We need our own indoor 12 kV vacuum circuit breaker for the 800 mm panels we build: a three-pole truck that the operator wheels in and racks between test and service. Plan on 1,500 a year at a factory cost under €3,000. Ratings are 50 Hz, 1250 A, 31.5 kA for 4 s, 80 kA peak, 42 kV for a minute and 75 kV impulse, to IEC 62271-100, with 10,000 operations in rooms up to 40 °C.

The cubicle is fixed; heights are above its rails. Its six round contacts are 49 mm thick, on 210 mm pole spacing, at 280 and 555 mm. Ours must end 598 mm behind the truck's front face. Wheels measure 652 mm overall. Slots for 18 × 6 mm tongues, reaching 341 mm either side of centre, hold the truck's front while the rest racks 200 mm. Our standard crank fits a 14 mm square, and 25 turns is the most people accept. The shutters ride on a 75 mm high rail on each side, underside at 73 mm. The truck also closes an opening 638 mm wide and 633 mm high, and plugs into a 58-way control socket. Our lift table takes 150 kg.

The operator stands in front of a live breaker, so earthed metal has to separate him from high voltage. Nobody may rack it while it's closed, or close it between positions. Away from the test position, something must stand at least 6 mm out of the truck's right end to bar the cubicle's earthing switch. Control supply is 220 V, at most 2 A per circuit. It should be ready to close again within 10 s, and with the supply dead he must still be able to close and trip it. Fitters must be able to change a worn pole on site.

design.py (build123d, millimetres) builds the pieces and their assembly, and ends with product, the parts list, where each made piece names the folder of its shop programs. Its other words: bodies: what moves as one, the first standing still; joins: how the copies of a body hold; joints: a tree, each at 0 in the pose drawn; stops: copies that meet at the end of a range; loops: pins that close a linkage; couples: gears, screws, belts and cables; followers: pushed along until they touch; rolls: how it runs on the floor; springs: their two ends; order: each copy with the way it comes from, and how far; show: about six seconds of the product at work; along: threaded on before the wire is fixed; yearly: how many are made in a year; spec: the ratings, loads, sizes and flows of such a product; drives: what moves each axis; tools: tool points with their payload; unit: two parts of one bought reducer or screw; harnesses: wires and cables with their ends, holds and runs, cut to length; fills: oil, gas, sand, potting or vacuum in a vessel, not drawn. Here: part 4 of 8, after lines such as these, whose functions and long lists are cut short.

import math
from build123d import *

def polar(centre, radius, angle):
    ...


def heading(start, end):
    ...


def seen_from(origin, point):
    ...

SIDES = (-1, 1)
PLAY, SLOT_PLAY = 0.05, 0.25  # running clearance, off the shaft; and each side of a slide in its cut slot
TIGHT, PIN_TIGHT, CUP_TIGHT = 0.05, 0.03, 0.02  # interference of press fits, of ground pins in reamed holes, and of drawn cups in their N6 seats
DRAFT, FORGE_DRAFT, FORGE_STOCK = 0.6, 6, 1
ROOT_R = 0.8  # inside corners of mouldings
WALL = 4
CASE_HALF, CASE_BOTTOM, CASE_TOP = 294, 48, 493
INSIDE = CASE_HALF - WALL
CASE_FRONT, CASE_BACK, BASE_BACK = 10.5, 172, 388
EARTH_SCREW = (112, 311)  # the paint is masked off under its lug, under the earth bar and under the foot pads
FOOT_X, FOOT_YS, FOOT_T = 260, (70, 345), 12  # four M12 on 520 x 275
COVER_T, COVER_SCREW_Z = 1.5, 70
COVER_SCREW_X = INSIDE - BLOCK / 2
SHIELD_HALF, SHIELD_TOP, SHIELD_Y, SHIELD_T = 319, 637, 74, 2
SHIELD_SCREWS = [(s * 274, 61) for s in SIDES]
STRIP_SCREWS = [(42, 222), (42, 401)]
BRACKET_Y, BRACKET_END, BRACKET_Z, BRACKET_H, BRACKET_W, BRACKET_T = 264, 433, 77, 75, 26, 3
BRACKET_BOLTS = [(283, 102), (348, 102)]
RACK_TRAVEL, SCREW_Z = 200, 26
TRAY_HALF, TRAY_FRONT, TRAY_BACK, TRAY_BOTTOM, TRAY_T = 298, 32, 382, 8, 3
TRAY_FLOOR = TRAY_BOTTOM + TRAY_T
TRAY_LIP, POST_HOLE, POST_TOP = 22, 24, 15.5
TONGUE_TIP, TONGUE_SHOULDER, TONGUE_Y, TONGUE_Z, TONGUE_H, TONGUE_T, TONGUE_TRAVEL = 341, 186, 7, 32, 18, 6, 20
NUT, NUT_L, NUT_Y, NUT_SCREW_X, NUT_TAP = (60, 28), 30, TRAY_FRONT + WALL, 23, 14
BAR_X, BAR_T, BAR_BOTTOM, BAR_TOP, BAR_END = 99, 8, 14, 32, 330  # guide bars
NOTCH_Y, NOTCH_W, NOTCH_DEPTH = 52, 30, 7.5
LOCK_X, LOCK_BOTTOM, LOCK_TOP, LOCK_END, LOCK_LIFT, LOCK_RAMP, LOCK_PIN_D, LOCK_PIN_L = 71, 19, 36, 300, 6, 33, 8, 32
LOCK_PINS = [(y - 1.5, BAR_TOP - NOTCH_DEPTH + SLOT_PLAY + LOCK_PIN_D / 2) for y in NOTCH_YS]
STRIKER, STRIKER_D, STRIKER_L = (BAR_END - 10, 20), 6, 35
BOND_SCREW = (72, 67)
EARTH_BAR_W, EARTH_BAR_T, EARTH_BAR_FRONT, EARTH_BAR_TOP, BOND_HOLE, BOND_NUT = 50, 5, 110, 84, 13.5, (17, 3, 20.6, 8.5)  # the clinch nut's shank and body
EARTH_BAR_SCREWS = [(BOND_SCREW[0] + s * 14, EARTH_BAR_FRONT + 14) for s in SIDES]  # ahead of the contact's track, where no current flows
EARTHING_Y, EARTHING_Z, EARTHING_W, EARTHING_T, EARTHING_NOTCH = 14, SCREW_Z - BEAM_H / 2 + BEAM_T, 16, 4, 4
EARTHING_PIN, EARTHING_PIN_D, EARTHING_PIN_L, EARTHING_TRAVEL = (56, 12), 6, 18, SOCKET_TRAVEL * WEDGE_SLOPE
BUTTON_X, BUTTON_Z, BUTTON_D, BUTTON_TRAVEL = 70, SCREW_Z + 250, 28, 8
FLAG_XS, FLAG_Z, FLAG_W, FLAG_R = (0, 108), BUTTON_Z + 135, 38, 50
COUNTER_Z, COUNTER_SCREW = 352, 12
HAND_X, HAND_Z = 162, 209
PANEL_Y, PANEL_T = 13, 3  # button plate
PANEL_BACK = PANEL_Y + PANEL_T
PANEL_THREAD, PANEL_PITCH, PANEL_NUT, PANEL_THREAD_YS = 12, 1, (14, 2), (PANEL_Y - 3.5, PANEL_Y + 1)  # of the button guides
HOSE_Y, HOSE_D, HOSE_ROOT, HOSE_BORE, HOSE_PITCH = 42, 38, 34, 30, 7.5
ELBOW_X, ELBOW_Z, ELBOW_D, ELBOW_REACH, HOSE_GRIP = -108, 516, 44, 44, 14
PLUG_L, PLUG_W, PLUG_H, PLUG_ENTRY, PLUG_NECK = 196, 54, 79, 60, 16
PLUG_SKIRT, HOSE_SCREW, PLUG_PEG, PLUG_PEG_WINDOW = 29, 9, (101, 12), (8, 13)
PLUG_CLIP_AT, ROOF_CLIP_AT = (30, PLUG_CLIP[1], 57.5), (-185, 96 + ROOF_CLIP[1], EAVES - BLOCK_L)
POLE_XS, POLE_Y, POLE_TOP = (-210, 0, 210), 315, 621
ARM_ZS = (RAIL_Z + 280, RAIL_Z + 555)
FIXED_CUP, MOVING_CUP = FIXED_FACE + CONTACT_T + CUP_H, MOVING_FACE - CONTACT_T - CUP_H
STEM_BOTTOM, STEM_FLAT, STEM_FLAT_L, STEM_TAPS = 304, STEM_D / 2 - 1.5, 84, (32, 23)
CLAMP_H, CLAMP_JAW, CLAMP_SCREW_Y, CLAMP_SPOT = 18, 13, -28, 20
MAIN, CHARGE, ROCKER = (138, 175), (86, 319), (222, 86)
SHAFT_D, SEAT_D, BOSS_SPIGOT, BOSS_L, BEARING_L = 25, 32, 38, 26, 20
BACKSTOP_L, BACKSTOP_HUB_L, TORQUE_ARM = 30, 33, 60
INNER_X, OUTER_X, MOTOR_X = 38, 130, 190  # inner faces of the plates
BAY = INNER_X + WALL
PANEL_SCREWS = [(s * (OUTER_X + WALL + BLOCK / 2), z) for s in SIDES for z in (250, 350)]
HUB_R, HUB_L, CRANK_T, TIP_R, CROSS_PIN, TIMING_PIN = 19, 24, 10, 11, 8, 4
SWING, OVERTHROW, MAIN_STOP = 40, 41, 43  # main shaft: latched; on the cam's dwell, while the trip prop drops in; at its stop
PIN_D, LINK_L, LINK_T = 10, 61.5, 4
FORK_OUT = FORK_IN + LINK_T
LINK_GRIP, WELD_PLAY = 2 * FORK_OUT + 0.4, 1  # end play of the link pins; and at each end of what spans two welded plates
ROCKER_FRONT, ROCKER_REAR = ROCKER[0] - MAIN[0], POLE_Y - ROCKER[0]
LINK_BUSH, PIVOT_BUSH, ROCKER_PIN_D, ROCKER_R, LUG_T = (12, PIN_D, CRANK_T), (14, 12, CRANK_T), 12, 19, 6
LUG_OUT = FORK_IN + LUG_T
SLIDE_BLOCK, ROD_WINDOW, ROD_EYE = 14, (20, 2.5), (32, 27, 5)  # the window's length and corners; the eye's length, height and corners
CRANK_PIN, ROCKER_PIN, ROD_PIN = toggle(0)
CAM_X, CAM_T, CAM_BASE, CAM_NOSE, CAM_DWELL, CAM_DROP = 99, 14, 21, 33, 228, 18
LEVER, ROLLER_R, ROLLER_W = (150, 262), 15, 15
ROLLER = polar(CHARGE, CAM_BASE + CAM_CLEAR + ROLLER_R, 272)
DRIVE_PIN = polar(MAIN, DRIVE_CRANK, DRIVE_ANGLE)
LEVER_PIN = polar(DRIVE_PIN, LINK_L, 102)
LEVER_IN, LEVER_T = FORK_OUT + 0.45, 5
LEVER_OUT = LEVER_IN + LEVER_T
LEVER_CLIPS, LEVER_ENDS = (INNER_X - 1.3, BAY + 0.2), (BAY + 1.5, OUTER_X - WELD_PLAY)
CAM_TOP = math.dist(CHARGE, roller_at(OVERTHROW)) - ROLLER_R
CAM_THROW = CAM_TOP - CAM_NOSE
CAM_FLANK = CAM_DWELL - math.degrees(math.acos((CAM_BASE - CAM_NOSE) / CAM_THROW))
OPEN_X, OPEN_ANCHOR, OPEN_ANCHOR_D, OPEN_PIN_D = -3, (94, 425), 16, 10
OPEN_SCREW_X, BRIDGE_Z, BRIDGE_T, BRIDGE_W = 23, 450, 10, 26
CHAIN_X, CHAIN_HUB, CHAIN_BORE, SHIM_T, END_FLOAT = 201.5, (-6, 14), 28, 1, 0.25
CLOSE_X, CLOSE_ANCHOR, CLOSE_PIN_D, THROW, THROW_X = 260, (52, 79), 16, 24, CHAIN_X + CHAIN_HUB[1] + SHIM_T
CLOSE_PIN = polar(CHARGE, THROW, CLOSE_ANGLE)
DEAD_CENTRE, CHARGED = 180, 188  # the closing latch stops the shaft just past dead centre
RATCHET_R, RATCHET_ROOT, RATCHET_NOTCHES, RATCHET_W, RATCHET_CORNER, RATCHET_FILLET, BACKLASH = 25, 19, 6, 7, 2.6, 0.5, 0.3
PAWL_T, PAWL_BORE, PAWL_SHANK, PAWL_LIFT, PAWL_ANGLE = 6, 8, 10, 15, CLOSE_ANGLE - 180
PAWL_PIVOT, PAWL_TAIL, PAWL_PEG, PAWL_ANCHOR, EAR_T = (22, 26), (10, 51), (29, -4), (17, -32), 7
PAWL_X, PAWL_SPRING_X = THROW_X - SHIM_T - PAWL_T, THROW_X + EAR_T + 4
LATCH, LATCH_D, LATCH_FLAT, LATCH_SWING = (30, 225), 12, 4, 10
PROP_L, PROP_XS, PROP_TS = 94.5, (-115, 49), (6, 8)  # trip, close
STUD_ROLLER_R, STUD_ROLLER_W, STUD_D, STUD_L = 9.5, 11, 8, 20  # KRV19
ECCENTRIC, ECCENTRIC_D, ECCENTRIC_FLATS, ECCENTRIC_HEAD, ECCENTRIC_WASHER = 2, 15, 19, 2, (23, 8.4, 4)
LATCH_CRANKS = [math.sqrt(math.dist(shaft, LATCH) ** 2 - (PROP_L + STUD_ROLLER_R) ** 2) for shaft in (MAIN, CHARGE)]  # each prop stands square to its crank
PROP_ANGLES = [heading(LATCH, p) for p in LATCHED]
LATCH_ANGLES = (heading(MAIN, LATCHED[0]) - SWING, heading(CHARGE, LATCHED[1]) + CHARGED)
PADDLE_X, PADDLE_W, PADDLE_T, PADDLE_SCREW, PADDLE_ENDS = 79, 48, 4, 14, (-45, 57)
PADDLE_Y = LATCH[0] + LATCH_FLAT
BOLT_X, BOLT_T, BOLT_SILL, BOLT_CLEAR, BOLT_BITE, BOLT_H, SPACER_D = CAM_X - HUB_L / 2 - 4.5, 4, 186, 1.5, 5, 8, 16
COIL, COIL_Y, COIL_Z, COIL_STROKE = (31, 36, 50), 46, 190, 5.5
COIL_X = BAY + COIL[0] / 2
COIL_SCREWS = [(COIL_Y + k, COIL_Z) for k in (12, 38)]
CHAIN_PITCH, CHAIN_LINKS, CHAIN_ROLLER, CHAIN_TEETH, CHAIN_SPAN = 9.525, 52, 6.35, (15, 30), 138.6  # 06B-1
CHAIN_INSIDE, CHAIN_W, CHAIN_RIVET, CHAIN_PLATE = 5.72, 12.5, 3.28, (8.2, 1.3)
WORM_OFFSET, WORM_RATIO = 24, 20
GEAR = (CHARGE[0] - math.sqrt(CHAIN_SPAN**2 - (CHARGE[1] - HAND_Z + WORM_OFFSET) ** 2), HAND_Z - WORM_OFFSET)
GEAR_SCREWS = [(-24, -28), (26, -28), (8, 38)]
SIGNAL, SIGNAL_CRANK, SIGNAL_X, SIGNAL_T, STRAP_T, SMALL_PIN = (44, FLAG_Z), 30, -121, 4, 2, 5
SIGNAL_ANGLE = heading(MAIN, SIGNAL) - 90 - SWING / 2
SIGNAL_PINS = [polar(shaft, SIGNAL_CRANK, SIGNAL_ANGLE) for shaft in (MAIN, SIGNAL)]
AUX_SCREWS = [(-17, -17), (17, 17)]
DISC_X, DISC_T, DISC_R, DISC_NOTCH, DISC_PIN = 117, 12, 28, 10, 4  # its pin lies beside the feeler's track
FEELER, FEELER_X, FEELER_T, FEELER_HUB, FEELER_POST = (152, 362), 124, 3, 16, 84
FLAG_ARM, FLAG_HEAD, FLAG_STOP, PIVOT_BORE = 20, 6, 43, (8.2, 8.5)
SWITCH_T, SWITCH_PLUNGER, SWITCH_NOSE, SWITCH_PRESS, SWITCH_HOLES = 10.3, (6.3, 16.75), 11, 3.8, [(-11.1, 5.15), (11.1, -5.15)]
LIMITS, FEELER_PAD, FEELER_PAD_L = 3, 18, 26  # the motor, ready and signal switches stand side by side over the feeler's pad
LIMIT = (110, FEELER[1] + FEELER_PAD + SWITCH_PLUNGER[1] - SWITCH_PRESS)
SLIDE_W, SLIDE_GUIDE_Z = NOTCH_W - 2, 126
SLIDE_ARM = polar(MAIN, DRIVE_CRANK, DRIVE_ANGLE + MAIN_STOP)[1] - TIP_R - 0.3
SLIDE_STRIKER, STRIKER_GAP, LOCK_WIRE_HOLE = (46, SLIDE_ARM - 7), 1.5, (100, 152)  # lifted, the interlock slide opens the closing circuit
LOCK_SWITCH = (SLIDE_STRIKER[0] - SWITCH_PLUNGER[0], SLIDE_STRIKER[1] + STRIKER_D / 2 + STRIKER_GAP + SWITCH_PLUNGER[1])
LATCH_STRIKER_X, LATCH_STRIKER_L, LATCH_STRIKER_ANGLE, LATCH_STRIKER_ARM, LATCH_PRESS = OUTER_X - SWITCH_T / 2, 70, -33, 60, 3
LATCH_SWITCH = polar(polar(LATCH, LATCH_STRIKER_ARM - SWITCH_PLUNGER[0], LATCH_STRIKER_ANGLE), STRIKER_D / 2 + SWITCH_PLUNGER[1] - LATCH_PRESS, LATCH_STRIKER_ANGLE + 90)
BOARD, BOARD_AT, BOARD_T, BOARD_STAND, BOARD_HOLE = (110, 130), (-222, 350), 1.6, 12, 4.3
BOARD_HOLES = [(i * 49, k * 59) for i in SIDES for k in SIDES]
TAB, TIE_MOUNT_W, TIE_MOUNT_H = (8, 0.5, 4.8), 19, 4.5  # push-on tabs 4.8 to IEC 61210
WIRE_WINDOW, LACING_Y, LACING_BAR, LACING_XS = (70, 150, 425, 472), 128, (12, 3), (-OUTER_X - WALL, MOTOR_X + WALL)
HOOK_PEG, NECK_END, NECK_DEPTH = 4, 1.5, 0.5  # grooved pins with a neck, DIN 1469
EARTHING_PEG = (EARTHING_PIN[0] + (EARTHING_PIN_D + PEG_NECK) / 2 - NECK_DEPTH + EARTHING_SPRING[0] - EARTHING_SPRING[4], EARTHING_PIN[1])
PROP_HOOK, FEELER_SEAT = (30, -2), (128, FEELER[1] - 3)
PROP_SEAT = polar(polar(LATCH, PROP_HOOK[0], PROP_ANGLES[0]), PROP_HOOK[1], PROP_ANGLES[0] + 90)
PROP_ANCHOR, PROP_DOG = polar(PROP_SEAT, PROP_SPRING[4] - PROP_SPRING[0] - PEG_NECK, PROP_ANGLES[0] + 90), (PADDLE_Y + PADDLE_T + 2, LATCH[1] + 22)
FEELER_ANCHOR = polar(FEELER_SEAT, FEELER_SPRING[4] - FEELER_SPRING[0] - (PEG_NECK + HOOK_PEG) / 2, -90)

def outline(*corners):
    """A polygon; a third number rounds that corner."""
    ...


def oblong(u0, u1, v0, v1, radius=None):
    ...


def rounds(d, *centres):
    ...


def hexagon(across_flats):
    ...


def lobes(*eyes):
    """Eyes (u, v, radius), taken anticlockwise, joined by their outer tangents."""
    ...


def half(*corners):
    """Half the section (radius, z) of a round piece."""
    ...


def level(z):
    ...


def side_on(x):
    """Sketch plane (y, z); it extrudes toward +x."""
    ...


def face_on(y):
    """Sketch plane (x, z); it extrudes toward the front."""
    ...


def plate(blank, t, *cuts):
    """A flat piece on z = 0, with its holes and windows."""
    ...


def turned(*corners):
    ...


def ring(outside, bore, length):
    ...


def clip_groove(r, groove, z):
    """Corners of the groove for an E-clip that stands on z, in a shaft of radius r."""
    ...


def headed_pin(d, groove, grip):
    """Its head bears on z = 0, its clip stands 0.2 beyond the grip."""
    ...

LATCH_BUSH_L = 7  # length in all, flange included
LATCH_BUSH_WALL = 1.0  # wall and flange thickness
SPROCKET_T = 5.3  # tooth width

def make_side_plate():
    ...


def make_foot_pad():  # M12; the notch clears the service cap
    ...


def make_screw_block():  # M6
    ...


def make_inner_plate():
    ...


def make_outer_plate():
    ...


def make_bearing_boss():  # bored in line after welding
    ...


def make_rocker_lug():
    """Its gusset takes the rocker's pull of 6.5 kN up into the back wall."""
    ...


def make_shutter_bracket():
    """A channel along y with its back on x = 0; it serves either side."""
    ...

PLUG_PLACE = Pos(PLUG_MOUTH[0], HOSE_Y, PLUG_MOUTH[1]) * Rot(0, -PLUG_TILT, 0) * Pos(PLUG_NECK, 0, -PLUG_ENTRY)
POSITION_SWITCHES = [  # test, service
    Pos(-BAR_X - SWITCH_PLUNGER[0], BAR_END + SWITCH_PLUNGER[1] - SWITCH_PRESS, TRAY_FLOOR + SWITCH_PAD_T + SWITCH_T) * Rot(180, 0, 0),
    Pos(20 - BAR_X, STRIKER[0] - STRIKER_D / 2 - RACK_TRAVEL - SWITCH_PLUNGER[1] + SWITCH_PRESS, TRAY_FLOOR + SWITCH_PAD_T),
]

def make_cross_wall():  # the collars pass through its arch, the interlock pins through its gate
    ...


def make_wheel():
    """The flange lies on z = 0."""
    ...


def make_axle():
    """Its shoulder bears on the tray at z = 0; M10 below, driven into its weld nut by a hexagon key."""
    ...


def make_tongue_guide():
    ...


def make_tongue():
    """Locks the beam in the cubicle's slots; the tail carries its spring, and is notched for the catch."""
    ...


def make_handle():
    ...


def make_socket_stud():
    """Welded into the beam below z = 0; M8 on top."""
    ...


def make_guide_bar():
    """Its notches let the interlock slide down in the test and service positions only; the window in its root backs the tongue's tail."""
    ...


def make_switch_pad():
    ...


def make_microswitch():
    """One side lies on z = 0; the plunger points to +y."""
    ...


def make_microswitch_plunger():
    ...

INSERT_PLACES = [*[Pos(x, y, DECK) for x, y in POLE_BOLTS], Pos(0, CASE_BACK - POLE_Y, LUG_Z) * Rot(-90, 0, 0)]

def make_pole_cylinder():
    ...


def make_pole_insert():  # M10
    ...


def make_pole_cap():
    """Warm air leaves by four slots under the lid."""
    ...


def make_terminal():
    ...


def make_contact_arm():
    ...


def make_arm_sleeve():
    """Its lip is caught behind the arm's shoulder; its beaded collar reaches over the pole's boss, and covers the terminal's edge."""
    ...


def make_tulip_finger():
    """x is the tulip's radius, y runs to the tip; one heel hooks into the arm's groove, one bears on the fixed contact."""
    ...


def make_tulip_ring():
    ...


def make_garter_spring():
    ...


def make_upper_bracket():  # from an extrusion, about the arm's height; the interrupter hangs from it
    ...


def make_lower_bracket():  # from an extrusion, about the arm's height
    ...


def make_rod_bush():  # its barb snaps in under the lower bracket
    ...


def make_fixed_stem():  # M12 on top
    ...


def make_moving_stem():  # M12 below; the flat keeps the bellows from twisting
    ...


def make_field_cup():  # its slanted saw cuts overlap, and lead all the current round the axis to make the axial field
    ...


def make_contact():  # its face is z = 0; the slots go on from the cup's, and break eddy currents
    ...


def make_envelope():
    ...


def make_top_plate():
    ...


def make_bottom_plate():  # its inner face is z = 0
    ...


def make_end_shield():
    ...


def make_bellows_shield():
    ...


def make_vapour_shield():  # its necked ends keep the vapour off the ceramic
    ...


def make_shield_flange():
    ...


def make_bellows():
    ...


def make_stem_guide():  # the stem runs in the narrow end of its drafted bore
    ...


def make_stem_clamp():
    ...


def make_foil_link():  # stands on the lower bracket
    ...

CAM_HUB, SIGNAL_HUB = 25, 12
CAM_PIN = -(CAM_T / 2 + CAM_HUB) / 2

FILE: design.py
def cam_lobe():
    """A tangent cam, as it stands when discharged: flank, nose, dwell, and a drop that lets the roller back."""
    nose, flank = polar((0, 0), CAM_THROW, CAM_DWELL), CAM_FLANK
    tip, root = [(-CAM_DROP, -math.sqrt(r**2 - CAM_DROP**2)) for r in (CAM_TOP, CAM_BASE)]
    with BuildSketch() as lobe:
        with BuildLine():
            Line(polar((0, 0), CAM_BASE, flank), polar(nose, CAM_NOSE, flank))
            CenterArc(nose, CAM_NOSE, flank, CAM_DWELL - flank)
            CenterArc((0, 0), CAM_TOP, CAM_DWELL, heading((0, 0), tip) - CAM_DWELL)
            Line(tip, root)
            ThreePointArc(root, (CAM_BASE, 0), polar((0, 0), CAM_BASE, flank))
        make_face()
        for corner, radius in ((tip, 4), (root, 8.5)):
            fillet(lobe.vertices().sort_by_distance((*corner, 0))[0], radius)
    return lobe.sketch


def make_cam():
    with BuildPart() as cam:
        extrude(cam_lobe(), CAM_T / 2, both=True)
        revolve(half((0, 0), (0, -CAM_HUB), (HUB_R, -CAM_HUB), (HUB_R, -CAM_T / 2, 1), (HUB_R + 1.5, -CAM_T / 2), (HUB_R + 1.5, 0)), Axis.Z)
        Cylinder(SHAFT_D / 2, 60, mode=Mode.SUBTRACT)
        extrude(side_on(0) * rounds(CROSS_PIN, (0, CAM_PIN)), HUB_R, both=True, mode=Mode.SUBTRACT)
    return cam.part


def make_lever_plate():
    roller, pin = seen_from(LEVER, ROLLER), seen_from(LEVER, LEVER_PIN)
    return plate(lobes((0, 0, 15), (*roller, 12), (*pin, 12)), LEVER_T, rounds(20.1), rounds(PIN_D, roller, pin))


def make_lever_hub():
    with BuildPart() as hub:
        add(ring(20, 14, LEVER_ENDS[1] - LEVER_ENDS[0]))
        chamfer(hub.edges().filter_by(GeomType.CIRCLE), 0.5)
    return hub.part


def make_lever_shaft():
    """Clipped on both sides of the inner plate; its far end floats in the outer one."""
    r, grip = 6 - PLAY / 2, OUTER_X + WALL - INNER_X
    return turned((0, -5), (r - 0.5, -5), (r, -4.5), *[p for x in LEVER_CLIPS for p in clip_groove(r, 9, x - INNER_X)], (r, grip + 4.5), (r - 0.5, grip + 5), (0, grip + 5))


def make_link():
    return plate(lobes((0, 0, 10), (LINK_L, 0, 10)), LINK_T, rounds(PIN_D, (0, 0), (LINK_L, 0)))


def make_link_pin():
    return headed_pin(PIN_D, 8, LINK_GRIP)


def make_lever_pin():
    return headed_pin(PIN_D, 8, 2 * LEVER_OUT)


ROCKER_GRIP = 2 * (LUG_OUT + LATCH_BUSH_WALL) + 0.4  # room for the paint on the lugs


def make_rocker_pin():
    return headed_pin(ROCKER_PIN_D, 9, ROCKER_GRIP)


def make_signal_pin():
    return headed_pin(SMALL_PIN, 4, STRAP_T + 0.5 + SIGNAL_T)


def rod_window(corner=ROD_WINDOW[1]):
    """Centred on the slide block's travel."""
    w, h, middle = ROD_WINDOW[0] / 2, (SLIDE_BLOCK + PLAY) / 2, ROCKER_REAR + 0.2
    return oblong(middle - w, middle + w, -h, h, corner)


def make_rocker():
    length, height, corner = ROD_EYE
    with BuildPart() as rocker:
        with BuildSketch():
            add(lobes((-ROCKER_FRONT, 0, TIP_R), (0, 0, ROCKER_R)))
            add(lobes((0, 0, ROCKER_R), (ROCKER_REAR - length / 2 + corner, 0, height / 2)))
            with Locations((ROCKER_REAR, 0)):
                RectangleRounded(length, height, corner)
        extrude(amount=CRANK_T)
        for cut in (rounds(LINK_BUSH[0], (-ROCKER_FRONT, 0)), rounds(PIVOT_BUSH[0]), rod_window()):
            extrude(cut, CRANK_T, mode=Mode.SUBTRACT)
    return rocker.part


def make_slide_block():
    w = SLIDE_BLOCK / 2
    return plate(oblong(-w, w, -w, w), CRANK_T, rounds(PIN_D))


def prop_blank(t):
    """Its end is an arc about the pivot, so that the roller's load doesn't turn it."""
    tip = math.sqrt(PROP_L**2 - 4**2)
    with BuildPart() as prop:
        with BuildSketch():
            with BuildLine():
                Polyline((tip, 4), (0, 4), (0, -11), (tip, -4))
                ThreePointArc((tip, -4), (PROP_L, 0), (tip, 4))
            make_face()
            Circle(12)
            Circle(LATCH_D / 2, mode=Mode.SUBTRACT)
        extrude(amount=t / 2, both=True)
    return prop.part


def make_closing_prop():
    with BuildPart() as prop:
        add(prop_blank(PROP_TS[1]))
        Cylinder(1.5, 30, rotation=(90, 0, 0), mode=Mode.SUBTRACT)
    return prop.part


DOG_HOLE = polar((0, 0), math.dist(LATCH, PROP_DOG), heading(LATCH, PROP_DOG) - PROP_ANGLES[0])


def make_trip_prop():
    """Free on its shaft: the roller brushes it aside in closing, and the paddle takes it along by its dog."""
    with BuildPart() as prop:
        add(prop_blank(PROP_TS[0]))
        extrude(lobes((0, 0, 9), (*DOG_HOLE, 5)), PROP_TS[0] / 2, both=True)
        for hole in (rounds(LATCH_D), rounds(HOOK_PEG, DOG_HOLE, PROP_HOOK)):
            extrude(hole, PROP_TS[0], both=True, mode=Mode.SUBTRACT)
    return prop.part


PROP_FACES = [PROP_XS[0] + s * PROP_TS[0] / 2 for s in SIDES]
PROP_SPRING_X = PROP_FACES[1] - 12.5
LATCH_GRIP = (BAY + LATCH_BUSH_WALL - LATCH_BUSH_L - 0.2, BAY + LATCH_BUSH_WALL + 0.2)  # each latch shaft is located at its inner bush alone, and floats in the outer one
LATCH_CLIPS = [(-LATCH_GRIP[1] - 1.1, -LATCH_GRIP[0]), (LATCH_GRIP[0] - 1.1, LATCH_GRIP[1])]
PROP_SPACERS = [(16, 12.2, 10), (16, 12.2, 8)]  # they place the trip prop, so the shaft has no groove where it is loaded


def latch_shaft(k):
    r, x = (LATCH_D - PLAY) / 2, SIDES[k] * PADDLE_X
    x0, x1 = sorted(SIDES[k] * v for v in (INNER_X - 6, OUTER_X + WALL + 3))
    with BuildPart() as bar:
        revolve(half((0, x0), (r - 0.5, x0), (r, x0 + 0.5), *[c for z in LATCH_CLIPS[k] for c in clip_groove(r, 9, z)], (r, x1 - 0.5), (r - 0.5, x1), (0, x1)), Axis.Z)
        for s in SIDES:  # flats for the paddle and its screws' heads
            extrude(side_on(s * LATCH_FLAT) * oblong(-r, r, x - PADDLE_W / 2 - 0.5, x + PADDLE_W / 2 + 0.5), s * r, mode=Mode.SUBTRACT)
        extrude(side_on(-r) * rounds(4.3, (0, x - PADDLE_SCREW), (0, x + PADDLE_SCREW)), LATCH_D, mode=Mode.SUBTRACT)
    return bar.part


def make_trip_shaft():
    return latch_shaft(0)


def make_release_shaft():
    with BuildPart() as bar:
        add(latch_shaft(1))
        with Locations(Pos(0, 0, PROP_XS[1]) * Rot(0, 0, PROP_ANGLES[1]) * Rot(90, 0, 0)):
            Cylinder(1.5, 30, mode=Mode.SUBTRACT)
        with Locations(Pos(0, 0, LATCH_STRIKER_X) * Rot(0, 0, LATCH_STRIKER_ANGLE) * Rot(0, 90, 0)):
            Cylinder(STRIKER_D / 2, 30, mode=Mode.SUBTRACT)
    return bar.part


def make_paddle():
    x, z = BOLT_X - PADDLE_X, BOLT_SILL - LATCH[1]
    window = oblong(x - 2, x + BOLT_T + 2, z, z + BOLT_CLEAR + BOLT_BITE + BOLT_H + 3, 0.5)  # for the closing hook
    return plate(oblong(-PADDLE_W / 2, PADDLE_W / 2, *PADDLE_ENDS, 2), PADDLE_T, window, rounds(4, (-PADDLE_SCREW, 0), (PADDLE_SCREW, 0)))


def make_button_plate():
    side = [(80, 178, 6), (110, 236, 6), (160, 236, 6), (160, 365, 6)]
    return plate(outline(*side, *[(-x, z, r) for x, z, r in side[::-1]]), PANEL_T, oblong(-40, 40, 205, 325, 10), rounds(6.6, *PANEL_SCREWS), rounds(PANEL_THREAD + 0.2, *[(s * BUTTON_X, BUTTON_Z) for s in SIDES]),
                 rounds(5, *[(s * COIL_X, COIL_Z) for s in SIDES]), rounds(3.4, *[(s * COUNTER_SCREW, COUNTER_Z) for s in SIDES]), oblong(-6.5, 6.5, COUNTER_Z - 10, COUNTER_Z + 10, 3))


BUTTON_FACE, BUTTON_GUIDE_END, BUTTON_BORE, BUTTON_SEAT = -14, 28, 7.85, (3, 13)
BUTTON_L = PANEL_Y - BUTTON_TRAVEL - BUTTON_FACE


def make_button():
    """Its face is z = 0; the skirt meets the button plate at the end of the stroke."""
    r, bore, (floor, mouth) = BUTTON_D / 2, BUTTON_BORE / 2, BUTTON_SEAT
    return turned((0, 0), (r - 0.3, 0, 2), (r, BUTTON_L), (r - 2, BUTTON_L), (r - 2.3, floor, ROOT_R), (6, floor, ROOT_R), (5.8, mouth), (bore, mouth), (bore, floor), (0, floor))


def make_button_rod():
    """Knurled where it is pressed into the button."""
    r, tip = 4 - PLAY / 2, BUTTON_FACE + BUTTON_SEAT[0]
    return turned((0, tip), (3.5, tip), (r, tip + 1), *clip_groove(r, 6, BUTTON_GUIDE_END), (r, PADDLE_Y, 3), (0, PADDLE_Y))


def make_button_guide():
    """A panel bush, M12 x 1; its nut also centres the button's spring."""
    r, nose = PANEL_THREAD / 2, PANEL_THREAD_YS[0]
    return turned((4, nose), (r - 0.7, nose), (r, nose + 0.7), (r, PANEL_BACK), (8, PANEL_BACK), (8, BUTTON_GUIDE_END - 0.5), (7.5, BUTTON_GUIDE_END), (4, BUTTON_GUIDE_END))


def make_interlock_slide():
    """Down, its foot straddles an interlock pin and bolts the carriage to the guide bar; lifted, its finger blocks the closing paddle.

    Its arm can't rise under the drive crank of a closed breaker.
    """
    (pin, height), r = LOCK_PINS[0], LOCK_PIN_D / 2
    y0, y1, roof = NOTCH_Y - SLIDE_W / 2, NOTCH_Y + SLIDE_W / 2, height + r
    foot, ramp = roof - LOCK_LIFT, pin + SLOT_PLAY + r * math.tan(math.radians(LOCK_RAMP / 2))
    arch = [(pin - r - 0.5, foot, 1), (pin - r - 0.5, roof, 2), (ramp, roof, 2), (ramp + LOCK_LIFT / math.tan(math.radians(LOCK_RAMP)), foot)]
    arm = SLIDE_ARM
    return plate(outline((y0, foot, 0.5), *arch, (y1, foot, 0.5), (y1, arm - 14, 2), (106, arm - 14, 2), (106, arm, 2), (PADDLE_Y - 0.5, arm, 4), (PADDLE_Y - 0.5, 178, 1),
                         (21, 178, 2), (21, arm - 14, 2), (y0, arm - 14, 2)), BAR_T, rounds(STRIKER_D, SLIDE_STRIKER))


def signal_crank_blank():
    return lobes((0, 0, HUB_R), (SIGNAL_CRANK, 0, 6))


def make_signal_crank():
    with BuildPart() as piece:
        extrude(level(SIGNAL_T) * signal_crank_blank(), -SIGNAL_HUB)
        extrude(oblong(HUB_R, 2 * SIGNAL_CRANK, -HUB_R, HUB_R), -SIGNAL_HUB, mode=Mode.SUBTRACT)
        Cylinder(SHAFT_D / 2, 30, mode=Mode.SUBTRACT)
        extrude(rounds(SMALL_PIN, (SIGNAL_CRANK, 0)), SIGNAL_T, mode=Mode.SUBTRACT)
        extrude(face_on(0) * rounds(TIMING_PIN, (0, SIGNAL_T - SIGNAL_HUB / 2)), 2 * HUB_R, both=True, mode=Mode.SUBTRACT)
    return piece.part


def square_seat():
    """A press fit on the auxiliary switch's square of 6."""
    w = 3 - TIGHT / 2
    return oblong(-w, w, -w, w)


def make_switch_lever():
    return plate(lobes((0, 0, 10), (SIGNAL_CRANK, 0, 6)), SIGNAL_T, square_seat(), rounds(SMALL_PIN, (SIGNAL_CRANK, 0)))


def make_signal_link():
    length = math.dist(*SIGNAL_PINS)
    return plate(lobes((0, 0, 6), (length, 0, 6)), STRAP_T, rounds(SMALL_PIN + 0.15, (0, 0), (length, 0)))

def sector(outside, inside):
    """It spans both fields of a flag, toward -x."""
    with BuildSketch() as sketch:
        Circle(outside)
        Circle(inside, mode=Mode.SUBTRACT)
        add(outline((0, 0), polar((0, 0), 2 * outside, 180 - SWING), polar((0, 0), 2 * outside, 180 + SWING)), mode=Mode.INTERSECT)
    return sketch.sketch


def hub_cone(top, root, tip):
    """A drafted hub or bore, from the height top downward."""
    return turned((0, top), (root / 2, top), (tip / 2, top - FEELER_HUB), (0, top - FEELER_HUB))


def flag_blank():
    """A drum sector on a web at the top."""
    top = level(FLAG_W / 2)
    with BuildPart() as flag:
        extrude(top * sector(FLAG_R, FLAG_R - FEELER_T), -FLAG_W, taper=DRAFT)
        extrude(top * sector(FLAG_R - 1, 5), -FEELER_T)
        add(hub_cone(FLAG_W / 2, 13, 12.4))
    return flag.part


def flag_field(angle):
    """The plane 1.5 under the face, from which a field's mark is sunk."""
    return Plane((*polar((0, 0), FLAG_R - 1.5, angle), 0), x_dir=(0, 0, 1), z_dir=(*polar((0, 0), 1, angle), 0))


def make_position_flag():
    """A ring for open, a bar for closed."""
    with BuildPart() as flag:
        add(flag_blank())
        extrude(Rot(0, 0, SIGNAL_ANGLE + SWING / 2) * oblong(-3.14, 3.14, -3.14, 3.14), FLAG_W / 2, taper=DRAFT, mode=Mode.SUBTRACT)  # wedged and glued on the square
        with BuildSketch(flag_field(180 + SWING / 2)):
            Circle(9)
            Circle(5, mode=Mode.SUBTRACT)
        with BuildSketch(flag_field(180 - SWING / 2)):
            Rectangle(4, 18)
        extrude(amount=2, dir=(-1, 0, 0), mode=Mode.SUBTRACT)
    return flag.part


def make_charge_flag():
    """An arrow down for discharged, up for charged."""
    with BuildPart() as flag:
        add(flag_blank())
        with BuildSketch(level(FLAG_W / 2)):  # the tail, on whose head the feeler bears
            add(oblong(0, FLAG_ARM, -4.5, 1.5))
            add(rounds(2 * FLAG_HEAD, (FLAG_ARM, 0)))
        extrude(amount=-FEELER_T)
        add(hub_cone(FLAG_W / 2, *PIVOT_BORE), mode=Mode.SUBTRACT)
        for s in SIDES:
            arrow = outline(*[(u, s * v) for u, v in ((-2, -9), (2, -9), (2, 1), (6, 1), (0, 9), (-6, 1), (-2, 1))])
            extrude(flag_field(180 + s * SWING / 2) * arrow, 2, dir=(-1, 0, 0), mode=Mode.SUBTRACT)
    return flag.part


def make_notched_disc():
    """The feeler drops off the notch's edge just past dead centre, and is ramped out during closing."""
    edge, floor = 90 + CHARGED - 9, DISC_R - DISC_NOTCH
    notch = outline(polar((0, 0), DISC_R + 3, edge + 2), (*polar((0, 0), floor + 0.7, edge - 10), 1.5), polar((0, 0), floor + 0.7, edge + 22), polar((0, 0), DISC_R + 3, edge + 70), polar((0, 0), 2 * DISC_R, edge + 35))
    with BuildPart() as disc:
        add(plate(rounds(2 * DISC_R), DISC_T, rounds(SHAFT_D), notch))
        extrude(side_on(0) * rounds(TIMING_PIN, (0, DISC_PIN)), DISC_R, both=True, mode=Mode.SUBTRACT)
    return disc.part


def make_feeler():
    """Rides on the notched disc; its finger tips the charge flag up against the flag's weight, its pad works the three limit switches."""
    toe, post, pad = seen_from(FEELER, (CHARGE[0], CHARGE[1] + DISC_R)), FEELER_POST - FEELER[0], LIMIT[0] + SWITCH_PLUNGER[0] - FEELER[0]
    u, v = seen_from(FEELER, polar(polar(SIGNAL, FLAG_ARM, SWING / 2), FLAG_HEAD, 90))
    blank = outline((0, -6), (0, 6), (pad + 8, FEELER_PAD), (post + 5, FEELER_PAD, 3), (post + 3, v + 5, 4), (u - 1, v + 5, 1), (u - 1, v, 1), (post - 4, v, 1), (post - 4, -6),
                    (toe[0] - 1.5, toe[1], 1), (toe[0] + 1.5, toe[1], 1), (toe[0] + 1.5, -6, 1))
    with BuildPart() as feeler:
        extrude(blank, FEELER_T)
        extrude(rounds(HOOK_PEG, seen_from(FEELER, FEELER_SEAT)), -9, taper=DRAFT)
        extrude(oblong(pad - 6, pad + 8, FEELER_PAD - 3.5, FEELER_PAD), FEELER_T - FEELER_PAD_L, taper=DRAFT)
        extrude(outline((0, 2), (0, 5), (pad + 7, FEELER_PAD - 0.4), (pad + 7, FEELER_PAD - 3.2)), FEELER_T + 1 - FEELER_HUB, taper=DRAFT)  # a rib from pad to hub
        add(hub_cone(FEELER_T, 14, 13.4))
        add(hub_cone(FEELER_T, *PIVOT_BORE), mode=Mode.SUBTRACT)
    return feeler.part


STUD_COLLAR, STUD_FLATS, STUD_THREAD = OUTER_X - FEELER_X - FEELER_T - 0.1, 12, 11


def make_pivot_stud():
    """M6 below z = 0."""
    clip = STUD_COLLAR + FEELER_HUB + 0.3
    with BuildPart() as stud:
        revolve(half((0, -STUD_THREAD), (2.3, -STUD_THREAD), (3, 0.7 - STUD_THREAD), (3, 0), (4, 0), *clip_groove(4, 6, clip), (4, clip + 2), (3.5, clip + 2.5), (0, clip + 2.5)), Axis.Z)
        extrude(hexagon(STUD_FLATS), STUD_COLLAR)
    return stud.part


PITCH_RADII = [CHAIN_PITCH / 2 / math.sin(math.pi / n) for n in CHAIN_TEETH]
CHAIN_LEAN = math.degrees(math.asin((PITCH_RADII[0] - PITCH_RADII[1]) / CHAIN_SPAN))
CHAIN_RUN = CHAIN_SPAN * math.cos(math.radians(CHAIN_LEAN)) / CHAIN_PITCH  # in pitches


def chain_pin(k):
    """The k-th pin, clockwise from where the chain leaves the small sprocket."""
    way, wrap = heading(GEAR, CHARGE), CHAIN_TEETH[1] * (0.5 - CHAIN_LEAN / 180)
    out, back = way + 90 - CHAIN_LEAN, way - 90 + CHAIN_LEAN
    if k < CHAIN_RUN:
        return polar(polar(GEAR, PITCH_RADII[0], out), k * CHAIN_PITCH, out - 90)
    if k < CHAIN_RUN + wrap:
        return polar(CHARGE, PITCH_RADII[1], out - (k - CHAIN_RUN) * 360 / CHAIN_TEETH[1])
    if k < 2 * CHAIN_RUN + wrap:
        return polar(polar(CHARGE, PITCH_RADII[1], back), (k - CHAIN_RUN - wrap) * CHAIN_PITCH, back - 90)
    return polar(GEAR, PITCH_RADII[0], back - (k - 2 * CHAIN_RUN - wrap) * 360 / CHAIN_TEETH[0])


SPROCKET_ANGLES = (heading(GEAR, chain_pin(CHAIN_LINKS - 1)), heading(CHARGE, chain_pin(CHAIN_LINKS // 2)))


def make_chain():
    """Inner and outer links in turn, with their rollers and pins."""
    pins = [seen_from(GEAR, chain_pin(k)) for k in range(CHAIN_LINKS)]
    links = [Pos((Vector(a) + Vector(b)) / 2) * Rot(0, 0, heading(a, b)) for a, b in zip(pins, pins[1:] + pins[:1])]
    with BuildPart() as chain:
        for k, side in ((0, -1), (0, 1), (1, -1), (1, 1)):
            with BuildSketch(level(side * (CHAIN_INSIDE / 2 + k * CHAIN_PLATE[1]))):
                with Locations(*links[k::2]):
                    SlotCenterToCenter(CHAIN_PITCH, CHAIN_PLATE[0] - 0.2 * k)
            extrude(amount=side * CHAIN_PLATE[1])
        extrude(rounds(CHAIN_ROLLER, *pins), CHAIN_INSIDE / 2, both=True)
        extrude(rounds(CHAIN_RIVET, *pins), CHAIN_W / 2, both=True)
    return chain.part


def chain_wheel_blank():
    """Its teeth are centred on z = 0, and narrow toward their tips; the hub on top is the ratchet."""
    tip, bore, t, (foot, top) = PITCH_RADII[1] + 2.5, CHAIN_BORE / 2, SPROCKET_T / 2, CHAIN_HUB
    return turned((bore, foot + 0.5), (bore + 0.5, foot), (RATCHET_R - 0.5, foot), (RATCHET_R, foot + 0.5), (RATCHET_R, -t, 1), (tip - 4, -t), (tip, 1 - t),
                  (tip, t - 1), (tip - 4, t), (RATCHET_R, t, 1), (RATCHET_R, top), (bore + 0.5, top), (bore, top - 0.5))


def tooth_gap():
    """For chain 06B-1 to ISO 606."""
    r, seat = PITCH_RADII[1], 0.51 * CHAIN_ROLLER
    return Rot(0, 0, SPROCKET_ANGLES[1] - PAWL_ANGLE) * lobes((r, 0, seat), (r + 6, 0, seat + 2.5))


def ratchet_notch():
    return outline((RATCHET_ROOT, 0, RATCHET_CORNER), (RATCHET_ROOT, -RATCHET_R), (RATCHET_R + 3, -RATCHET_R), (RATCHET_R + 3, 0))


def make_chain_wheel():
    """Runs free on the charging shaft, and takes it along by the drive pawl."""
    with BuildPart() as notch:
        extrude(level(CHAIN_HUB[1]) * ratchet_notch(), -RATCHET_W)
        fillet(notch.edges().group_by(Axis.Z)[0], RATCHET_FILLET)
    with BuildPart() as wheel:
        add(chain_wheel_blank())
        with BuildSketch():
            with PolarLocations(0, CHAIN_TEETH[1]):
                add(tooth_gap())
        extrude(amount=SPROCKET_T, both=True, mode=Mode.SUBTRACT)
        with PolarLocations(0, RATCHET_NOTCHES):
            add(notch.part, mode=Mode.SUBTRACT)
    return wheel.part


WORM_DEPTH = HAND_X - MOTOR_X


def make_gear_motor():
    """Its mounting face is z = 0; the motor hangs below the gear case, and the last worm comes out in front for the hand crank."""
    with BuildPart() as motor:
        extrude(oblong(-30, 33, -35, 45, 5), -52)
        extrude(face_on(-35) * rounds(52, (0, -27)), 90)
        extrude(rounds(15.1), -46, mode=Mode.SUBTRACT)
        extrude(level(WORM_DEPTH) * rounds(37), 7.2, both=True, mode=Mode.SUBTRACT)
        extrude(side_on(-30) * rounds(12.1, (WORM_OFFSET, WORM_DEPTH)), 55.1, mode=Mode.SUBTRACT)
        extrude(rounds(6, *GEAR_SCREWS), -14, mode=Mode.SUBTRACT)
    return motor.part


def make_motor_shaft():
    with BuildPart() as output:
        revolve(half((0, -45), (7.5, -45), (7.5, WORM_DEPTH - 7), (17.8, WORM_DEPTH - 7), (17.8, WORM_DEPTH + 7), (7.5, WORM_DEPTH + 7), (7.5, 35), (0, 35)), Axis.Z)
        extrude(level(10) * oblong(0, 9.5, -2.5, 2.5), 25)  # key
    return output.part


def make_hand_shaft():
    """A hexagon of 10 for the charging crank; z = 0 is the worm's middle."""
    with BuildPart() as worm:
        extrude(level(-25) * rounds(12), 65)
        extrude(level(40) * hexagon(10), 16)
    return worm.part


COIL_TABS = {name: (6 * s, -COIL[1] / 2, 42) for name, s in zip(("A1", "A2"), SIDES)}


def make_solenoid():
    w, h, length = COIL
    with BuildPart() as frame:
        add(plate(oblong(-w / 2, w / 2, -h / 2, h / 2, 2), length, rounds(5.2)))
        extrude(level(20 - COIL_STROKE) * rounds(12.2), length, mode=Mode.SUBTRACT)
        for s in SIDES:
            extrude(side_on(s * w / 2) * rounds(4, *[(0, y - COIL_Y) for y, _ in COIL_SCREWS]), -s * 8, mode=Mode.SUBTRACT)
        with Locations(*[(x, y - TAB[0] / 2, z) for x, y, z in COIL_TABS.values()]):
            Box(*TAB, rotation=(0, 0, 90))
    return frame.part


def make_solenoid_plunger():
    tip = PADDLE_Y + PADDLE_T - COIL_Y
    return turned((0, tip), (2.5, tip, 2), (2.5, 20), (6, 20), (6, 56), (0, 56))


def make_stud_roller():
    """Its M8 stud points to +z."""
    return turned((0, -STUD_ROLLER_W - 0.5), (STUD_ROLLER_R, -STUD_ROLLER_W - 0.5), (STUD_ROLLER_R, -0.5), (7.5, -0.5), (7.5, 0), (STUD_D / 2, 0), (STUD_D / 2, STUD_L), (0, STUD_L))


AUX_L, AUX_HALF, AUX_WAFERS = 68, 22, [-6 - 8 * k for k in range(8)]
AUX_TABS = {f"{wafer}{pin}": (AUX_HALF, 10 * pin - 25, z) for wafer, z in enumerate(AUX_WAFERS, 1) for pin in (1, 2, 3, 4)}  # 1 and 2 break, 3 and 4 make


def make_auxiliary_switch():
    """Eight wafers behind the mounting face, z = 0."""
    with BuildPart() as switch:
        extrude(oblong(-AUX_HALF, AUX_HALF, -AUX_HALF, AUX_HALF, 4), -AUX_L)
        with Locations(*[(0, 0, z) for z in AUX_WAFERS]):
            Box(24, 2 * AUX_HALF + 3, 6)
        with Locations(*[(x + TAB[0] / 2, y, z) for x, y, z in AUX_TABS.values()]):
            Box(*TAB)
        extrude(rounds(9.1), -AUX_L, mode=Mode.SUBTRACT)
        extrude(rounds(4, *AUX_SCREWS), -8, mode=Mode.SUBTRACT)
    return switch.part


def make_auxiliary_shaft():
    """Square ends for its lever and the position flag."""
    lever, flag = SIGNAL_X + BAY, FLAG_W / 2 + BAY
    with BuildPart() as spindle:
        extrude(level(lever - 1) * oblong(-3, 3, -3, 3), flag - lever + 1)
        extrude(level(lever + SIGNAL_T) * rounds(9), flag - FEELER_HUB - lever - SIGNAL_T)
    return spindle.part


COUNTER_TABS = {name: (0, 3.5 * s, 0) for name, s in zip(("A1", "A2"), SIDES)}


def make_counter():
    with BuildPart() as counter:
        extrude(oblong(-16, 16, -12, 12, 2), 20)
        extrude(level(19) * oblong(-11, 11, -4, 4), 1, mode=Mode.SUBTRACT)
        extrude(rounds(3, *[(s * COUNTER_SCREW, 0) for s in SIDES]), 7, mode=Mode.SUBTRACT)
        with Locations(*[(x, y, -TAB[0] / 2) for x, y, _ in COUNTER_TABS.values()]):
            Box(*TAB, rotation=(0, 90, 0))
    return counter.part


def make_control_board():
    w, h = BOARD
    return plate(oblong(-w / 2, w / 2, -h / 2, h / 2), BOARD_T, rounds(BOARD_HOLE, *BOARD_HOLES))


def make_tie_mount():
    w = TIE_MOUNT_W / 2
    with BuildPart() as mount:
        extrude(oblong(-w, w, -w, w, 2), 1.5)
        extrude(oblong(-5, 5, -2.5, 2.5), TIE_MOUNT_H)
        extrude(level(1.5) * oblong(-2.5, 2.5, -w, w), 1.8, mode=Mode.SUBTRACT)
    return mount.part


def make_standoff():
    with BuildPart() as standoff:
        extrude(hexagon(7), BOARD_STAND)
        extrude(rounds(4), -WALL)
        extrude(level(BOARD_STAND) * rounds(4), -8, mode=Mode.SUBTRACT)
    return standoff.part


# ---------------------------------------------------------------- placing
LEFT, RIGHT, FRONT, REAR, BELOW, ABOVE = (-1, 0, 0), (1, 0, 0), (0, -1, 0), (0, 1, 0), (0, 0, -1), (0, 0, 1)


def across(x, point=(0, 0), angle=0):
    """The piece's z runs to the right; its x is turned by the angle from the rear toward the top."""
    return Location(Plane((x, *point), x_dir=REAR, z_dir=RIGHT)) * Rot(0, 0, angle)


def sideways(s, x, point, angle=0):
    """The piece's z runs to the left (-1) or right (1)."""
    return across(x, point, angle) * Rot(90 - 90 * s, 0, 0)


def spot(place, *point):
    return tuple((place * Pos(*point)).position)


def way_of(place, *way):
    return tuple((place * Pos(*way)).position - place.position)


def hung(anchor, pin, hook_d, axis=RIGHT):
    """The place of a spring that pulls: its hooks lie across the axis of anchor and pin, the first on a circle of hook_d round the anchor."""
    way = (Vector(pin) - Vector(anchor)).normalized()
    return Location(Plane(Vector(anchor) - way * hook_d / 2, x_dir=way.cross(Vector(axis)), z_dir=way))


def forward(x, y, z):
    return Pos(x, y, z) * Rot(90, 0, 0)


def rearward(x, y, z):
    return Pos(x, y, z) * Rot(-90, 0, 0)


def downward(x, y, z):
    return Pos(x, y, z) * Rot(180, 0, 0)


def paired(x, t):
    """Left faces of two plates, t thick, whose inner faces are x from the middle."""
    return (-x - t, x)


def per_pole(*places):
    return [Pos(x, POLE_Y, 0) * place for x in POLE_XS for place in places or [Pos()]]


def per_arm(y, *places):
    return [rearward(x, y, z) * place for x in POLE_XS for z in ARM_ZS for place in places or [Pos()]]


def on_crank(x, point):
    """A point of the drive pawl or of its crank, in the product."""
    return spot(across(x, CHARGE, PAWL_ANGLE), *point)


BOSSES = [(1, -CASE_HALF, MAIN), (-1, -OUTER_X, MAIN), (1, OUTER_X, MAIN), (-1, CASE_HALF, MAIN)]
CHARGE_BOSSES = [sideways(-1, x, CHARGE) for x in (BAY, MOTOR_X + WALL)]
BACKSTOP_PLACE = across((OUTER_X + MOTOR_X - BOSS_L - BACKSTOP_HUB_L) / 2 + WALL, CHARGE)
SEATS = [sideways(*boss) * Pos(0, 0, BOSS_L - BEARING_L) for boss in BOSSES]
LINK_PINS = [(-1, x, p) for x in POLE_XS for p in (CRANK_PIN, ROCKER_PIN, ROD_PIN)]
ROCKER_ANGLE = heading(ROCKER_PIN, ROCKER)
LEVER_PINS = [(CAM_X - LEVER_OUT, ROLLER), (CAM_X - LEVER_OUT, LEVER_PIN), (CAM_X + FORK_OUT + 0.2 - 2 * LEVER_OUT, DRIVE_PIN)]
LINKS = [*[(x, CRANK_PIN, ROCKER_PIN) for x in POLE_XS], (CAM_X, DRIVE_PIN, LEVER_PIN)]
LIMIT_SWITCHES = [sideways(-1, OUTER_X - k * SWITCH_T, LIMIT) for k in range(LIMITS)]
SWITCHES = [  # its job, piece and copy, place, how far its plunger is pressed as drawn and at the other end, and what presses it
    ("test", "Position switch", 1, POSITION_SWITCHES[0], SWITCH_PRESS, 0, "Guide bar-1"),
    ("service", "Position switch", 2, POSITION_SWITCHES[1], 0, SWITCH_PRESS, "Striker pin-1"),
    ("interlock", "Position switch", 3, sideways(-1, OUTER_X, LOCK_SWITCH), 0, LOCK_LIFT + 0.5 - STRIKER_GAP, "Striker pin-2"),
    ("latch", "Position switch", 4, sideways(-1, OUTER_X, LATCH_SWITCH, LATCH_STRIKER_ANGLE), LATCH_PRESS, 0, "Latch striker-1"),
    *[(job, "Microswitch", k, LIMIT_SWITCHES[k - 1], SWITCH_PRESS, 0, "Feeler-1") for k, job in enumerate(("motor", "ready", "charged"), 1)],
]
CLOSE_ENDS, OPEN_ENDS = [(CLOSE_X, *CLOSE_ANCHOR), (CLOSE_X, *CLOSE_PIN)], [(OPEN_X, *OPEN_ANCHOR), (OPEN_X, *DRIVE_PIN)]
PROP_ENDS, FEELER_ENDS = [(PROP_SPRING_X, *p) for p in (PROP_ANCHOR, PROP_SEAT)], [(FEELER_X - 4.5, *p) for p in (FEELER_ANCHOR, FEELER_SEAT)]
EARTHING_ENDS = [(*p, EARTHING_Z + EARTHING_PIN_L - EARTHING_PIN_D / 2 - NECK_END) for p in (EARTHING_PEG, EARTHING_PIN)]
PAWL_ENDS = [on_crank(PAWL_SPRING_X, p) for p in (PAWL_ANCHOR, PAWL_PEG)]
TENSION_SCREWS = [(OPEN_X + s * OPEN_SCREW_X, OPEN_ANCHOR[0]) for s in SIDES]
CUP_PLACES = per_pole(downward(0, 0, FIXED_CUP), Pos(0, 0, MOVING_CUP))
CLAMP_SEATS = [sideways(s, s * CLAMP_JAW, (CLAMP_SCREW_Y, STEM_BOTTOM + CLAMP_H / 2)) for s in SIDES]
COVER_SEATS = [forward(s * COVER_SCREW_X, 0, COVER_SCREW_Z) for s in SIDES]
SHIELD_SEATS = [Pos(x, y, CASE_TOP + SHIELD_T) for x, y in SHIELD_SCREWS]
STRIP_SEATS = [sideways(s, s * (CASE_HALF + SHIELD_T), p) for s in SIDES for p in STRIP_SCREWS]
BRACKET_SEATS = [sideways(s, s * (CASE_HALF + BRACKET_T), p) for s in SIDES for p in BRACKET_BOLTS]
BRACKET_NUT_SEATS = [seat * downward(0, 0, -BRACKET_T - WALL) for seat in BRACKET_SEATS]
CHASSIS_SEATS = [downward(s * FOOT_X, y, CASE_BOTTOM - POST_TOP) for s in SIDES for y in FOOT_YS]
NUT_SEATS = [forward(s * NUT_SCREW_X, TRAY_FRONT, SCREW_Z) for s in SIDES]
POLE_SEATS = [place * downward(0, 0, -WALL) for place in per_pole(*INSERT_PLACES)]
MOTOR_SEATS = [across(MOTOR_X + WALL, GEAR) * Pos(*p) for p in GEAR_SCREWS]
COIL_SEATS = [sideways(-s, s * INNER_X, p) for s in SIDES for p in COIL_SCREWS]
PANEL_SEATS = [forward(x, PANEL_Y, z) for x, z in PANEL_SCREWS]
AUX_SEATS = [across(-INNER_X, SIGNAL) * Pos(*p) for p in AUX_SCREWS]
TONGUE_AXIS = (TONGUE_Y + TONGUE_T / 2, TONGUE_Z)
ROLLER_SEATS = [across(x + STUD_ROLLER_W / 2 + 0.5, polar(at, r, a), a) for x, at, r, a in zip(PROP_XS, (MAIN, CHARGE), LATCH_CRANKS, LATCH_ANGLES)]
ECCENTRIC_SEAT = ROLLER_SEATS[0] * Pos(0, 0, ECCENTRIC_HEAD + CRANK_T)
EARTH_SEAT, EARTH_BAR_SEATS = across(1 - INSIDE, EARTH_SCREW), [Pos(*p, TRAY_FLOOR) for p in EARTH_BAR_SCREWS]
BOND_SEATS = [rearward(BOND_SCREW[0], BASE_BACK, BOND_SCREW[1]), forward(BOND_SCREW[0], BASE_BACK - WALL - EARTH_BAR_T, BOND_SCREW[1])]
COILS = [rearward(s * COIL_X, COIL_Y, COIL_Z) for s in SIDES]
PLUG_DOWN, PLUG_OUT = way_of(PLUG_PLACE, 0, 0, -1), way_of(PLUG_PLACE, 1, 0, 0)
HOSE_PINS = [end * Rot(-90 * s, 0, 0) for end in (Pos(ELBOW_X - ELBOW_REACH + HOSE_SCREW, HOSE_Y, ELBOW_Z), PLUG_PLACE * Pos(HOSE_SCREW - PLUG_NECK, 0, PLUG_ENTRY)) for s in SIDES]
CLIP_SEATS = [PLUG_PLACE * Pos(PLUG_CLIP_AT), Pos(ROOF_CLIP_AT)]
SILL_RUN, TRAY_RUN = (50, CASE_BOTTOM + WALL), -34
TIE_MOUNTS = {  # the copy that it sticks on, its place, the way it faces, the way of the bundle, and the bundle's radius
    "side top": ("Side plate-1", (-INSIDE, 80, 410), RIGHT, BELOW, 3.6),
    "side middle": ("Side plate-1", (-INSIDE, 78, 270), RIGHT, BELOW, 3),
    "side foot": ("Side plate-1", (-INSIDE, 60, 125), RIGHT, BELOW, 3),
    "board": ("Outer plate-1", (-OUTER_X - WALL, 110, 385), LEFT, ABOVE, 4.6),
    "trip top": ("Inner plate-1", (-BAY, 145, 360), LEFT, BELOW, 2.4),
    "trip foot": ("Inner plate-1", (-BAY, 100, 270), LEFT, BELOW, 2.4),
    "counter top": ("Inner plate-1", (-INNER_X, LACING_Y, 400), RIGHT, BELOW, 2.4),
    "counter front": ("Inner plate-1", (-INNER_X, 70, COUNTER_Z + 7), RIGHT, FRONT, 2.4),
    "close top": ("Inner plate-2", (BAY, 150, 390), RIGHT, BELOW, 2.4),
    "close middle": ("Inner plate-2", (BAY, 146, 310), RIGHT, BELOW, 2.4),
    "close foot": ("Inner plate-2", (BAY, 114, 241), RIGHT, FRONT, 2.4),
    "motor top": ("Motor plate-1", (MOTOR_X, LACING_Y, 400), LEFT, BELOW, 2.4),
    "motor middle": ("Motor plate-1", (MOTOR_X, LACING_Y, 270), LEFT, BELOW, 2.4),
    "motor foot": ("Motor plate-1", (MOTOR_X, 102, 160), LEFT, BELOW, 2.4),
    "sill left": ("Sill-1", (-205, *SILL_RUN), ABOVE, RIGHT, 3),
    "sill right": ("Sill-1", (-75, *SILL_RUN), ABOVE, RIGHT, 3),
    "tray front": ("Tray-1", (TRAY_RUN, 130, TRAY_FLOOR), ABOVE, REAR, 2.4),
    "tray middle": ("Tray-1", (TRAY_RUN, 210, TRAY_FLOOR), ABOVE, REAR, 2.4),
    "tray rear": ("Tray-1", (TRAY_RUN, 290, TRAY_FLOOR), ABOVE, REAR, 2.4),
}

if __name__ == "__main__":
    side_plate, inner_plate, outer_plate, boss, lug = make_side_plate(), make_inner_plate(), make_outer_plate(), make_bearing_boss(), make_rocker_lug()
    foot_pad, screw_block, shutter_bracket = make_foot_pad(), make_screw_block(), make_shutter_bracket()
    cross_wall, wheel, axle, tongue_guide, tongue, handle = make_cross_wall(), make_wheel(), make_axle(), make_tongue_guide(), make_tongue(), make_handle()
    socket_stud, guide_bar, switch_pad = make_socket_stud(), make_guide_bar(), make_switch_pad()
    microswitch, switch_plunger = make_microswitch(), make_microswitch_plunger()
    cylinder, pole_insert, pole_cap, terminal, arm, sleeve = make_pole_cylinder(), make_pole_insert(), make_pole_cap(), make_terminal(), make_contact_arm(), make_arm_sleeve()
    finger, tulip_ring, garter = make_tulip_finger(), make_tulip_ring(), make_garter_spring()
    upper_bracket, lower_bracket, rod_bush, stem_clamp, foil_link = make_upper_bracket(), make_lower_bracket(), make_rod_bush(), make_stem_clamp(), make_foil_link()
    fixed_stem, moving_stem, field_cup, contact, envelope = make_fixed_stem(), make_moving_stem(), make_field_cup(), make_contact(), make_envelope()
    top_plate, bottom_plate, end_shield, bellows_shield = make_top_plate(), make_bottom_plate(), make_end_shield(), make_bellows_shield()
    vapour_shield, shield_flange, bellows, stem_guide = make_vapour_shield(), make_shield_flange(), make_bellows(), make_stem_guide()
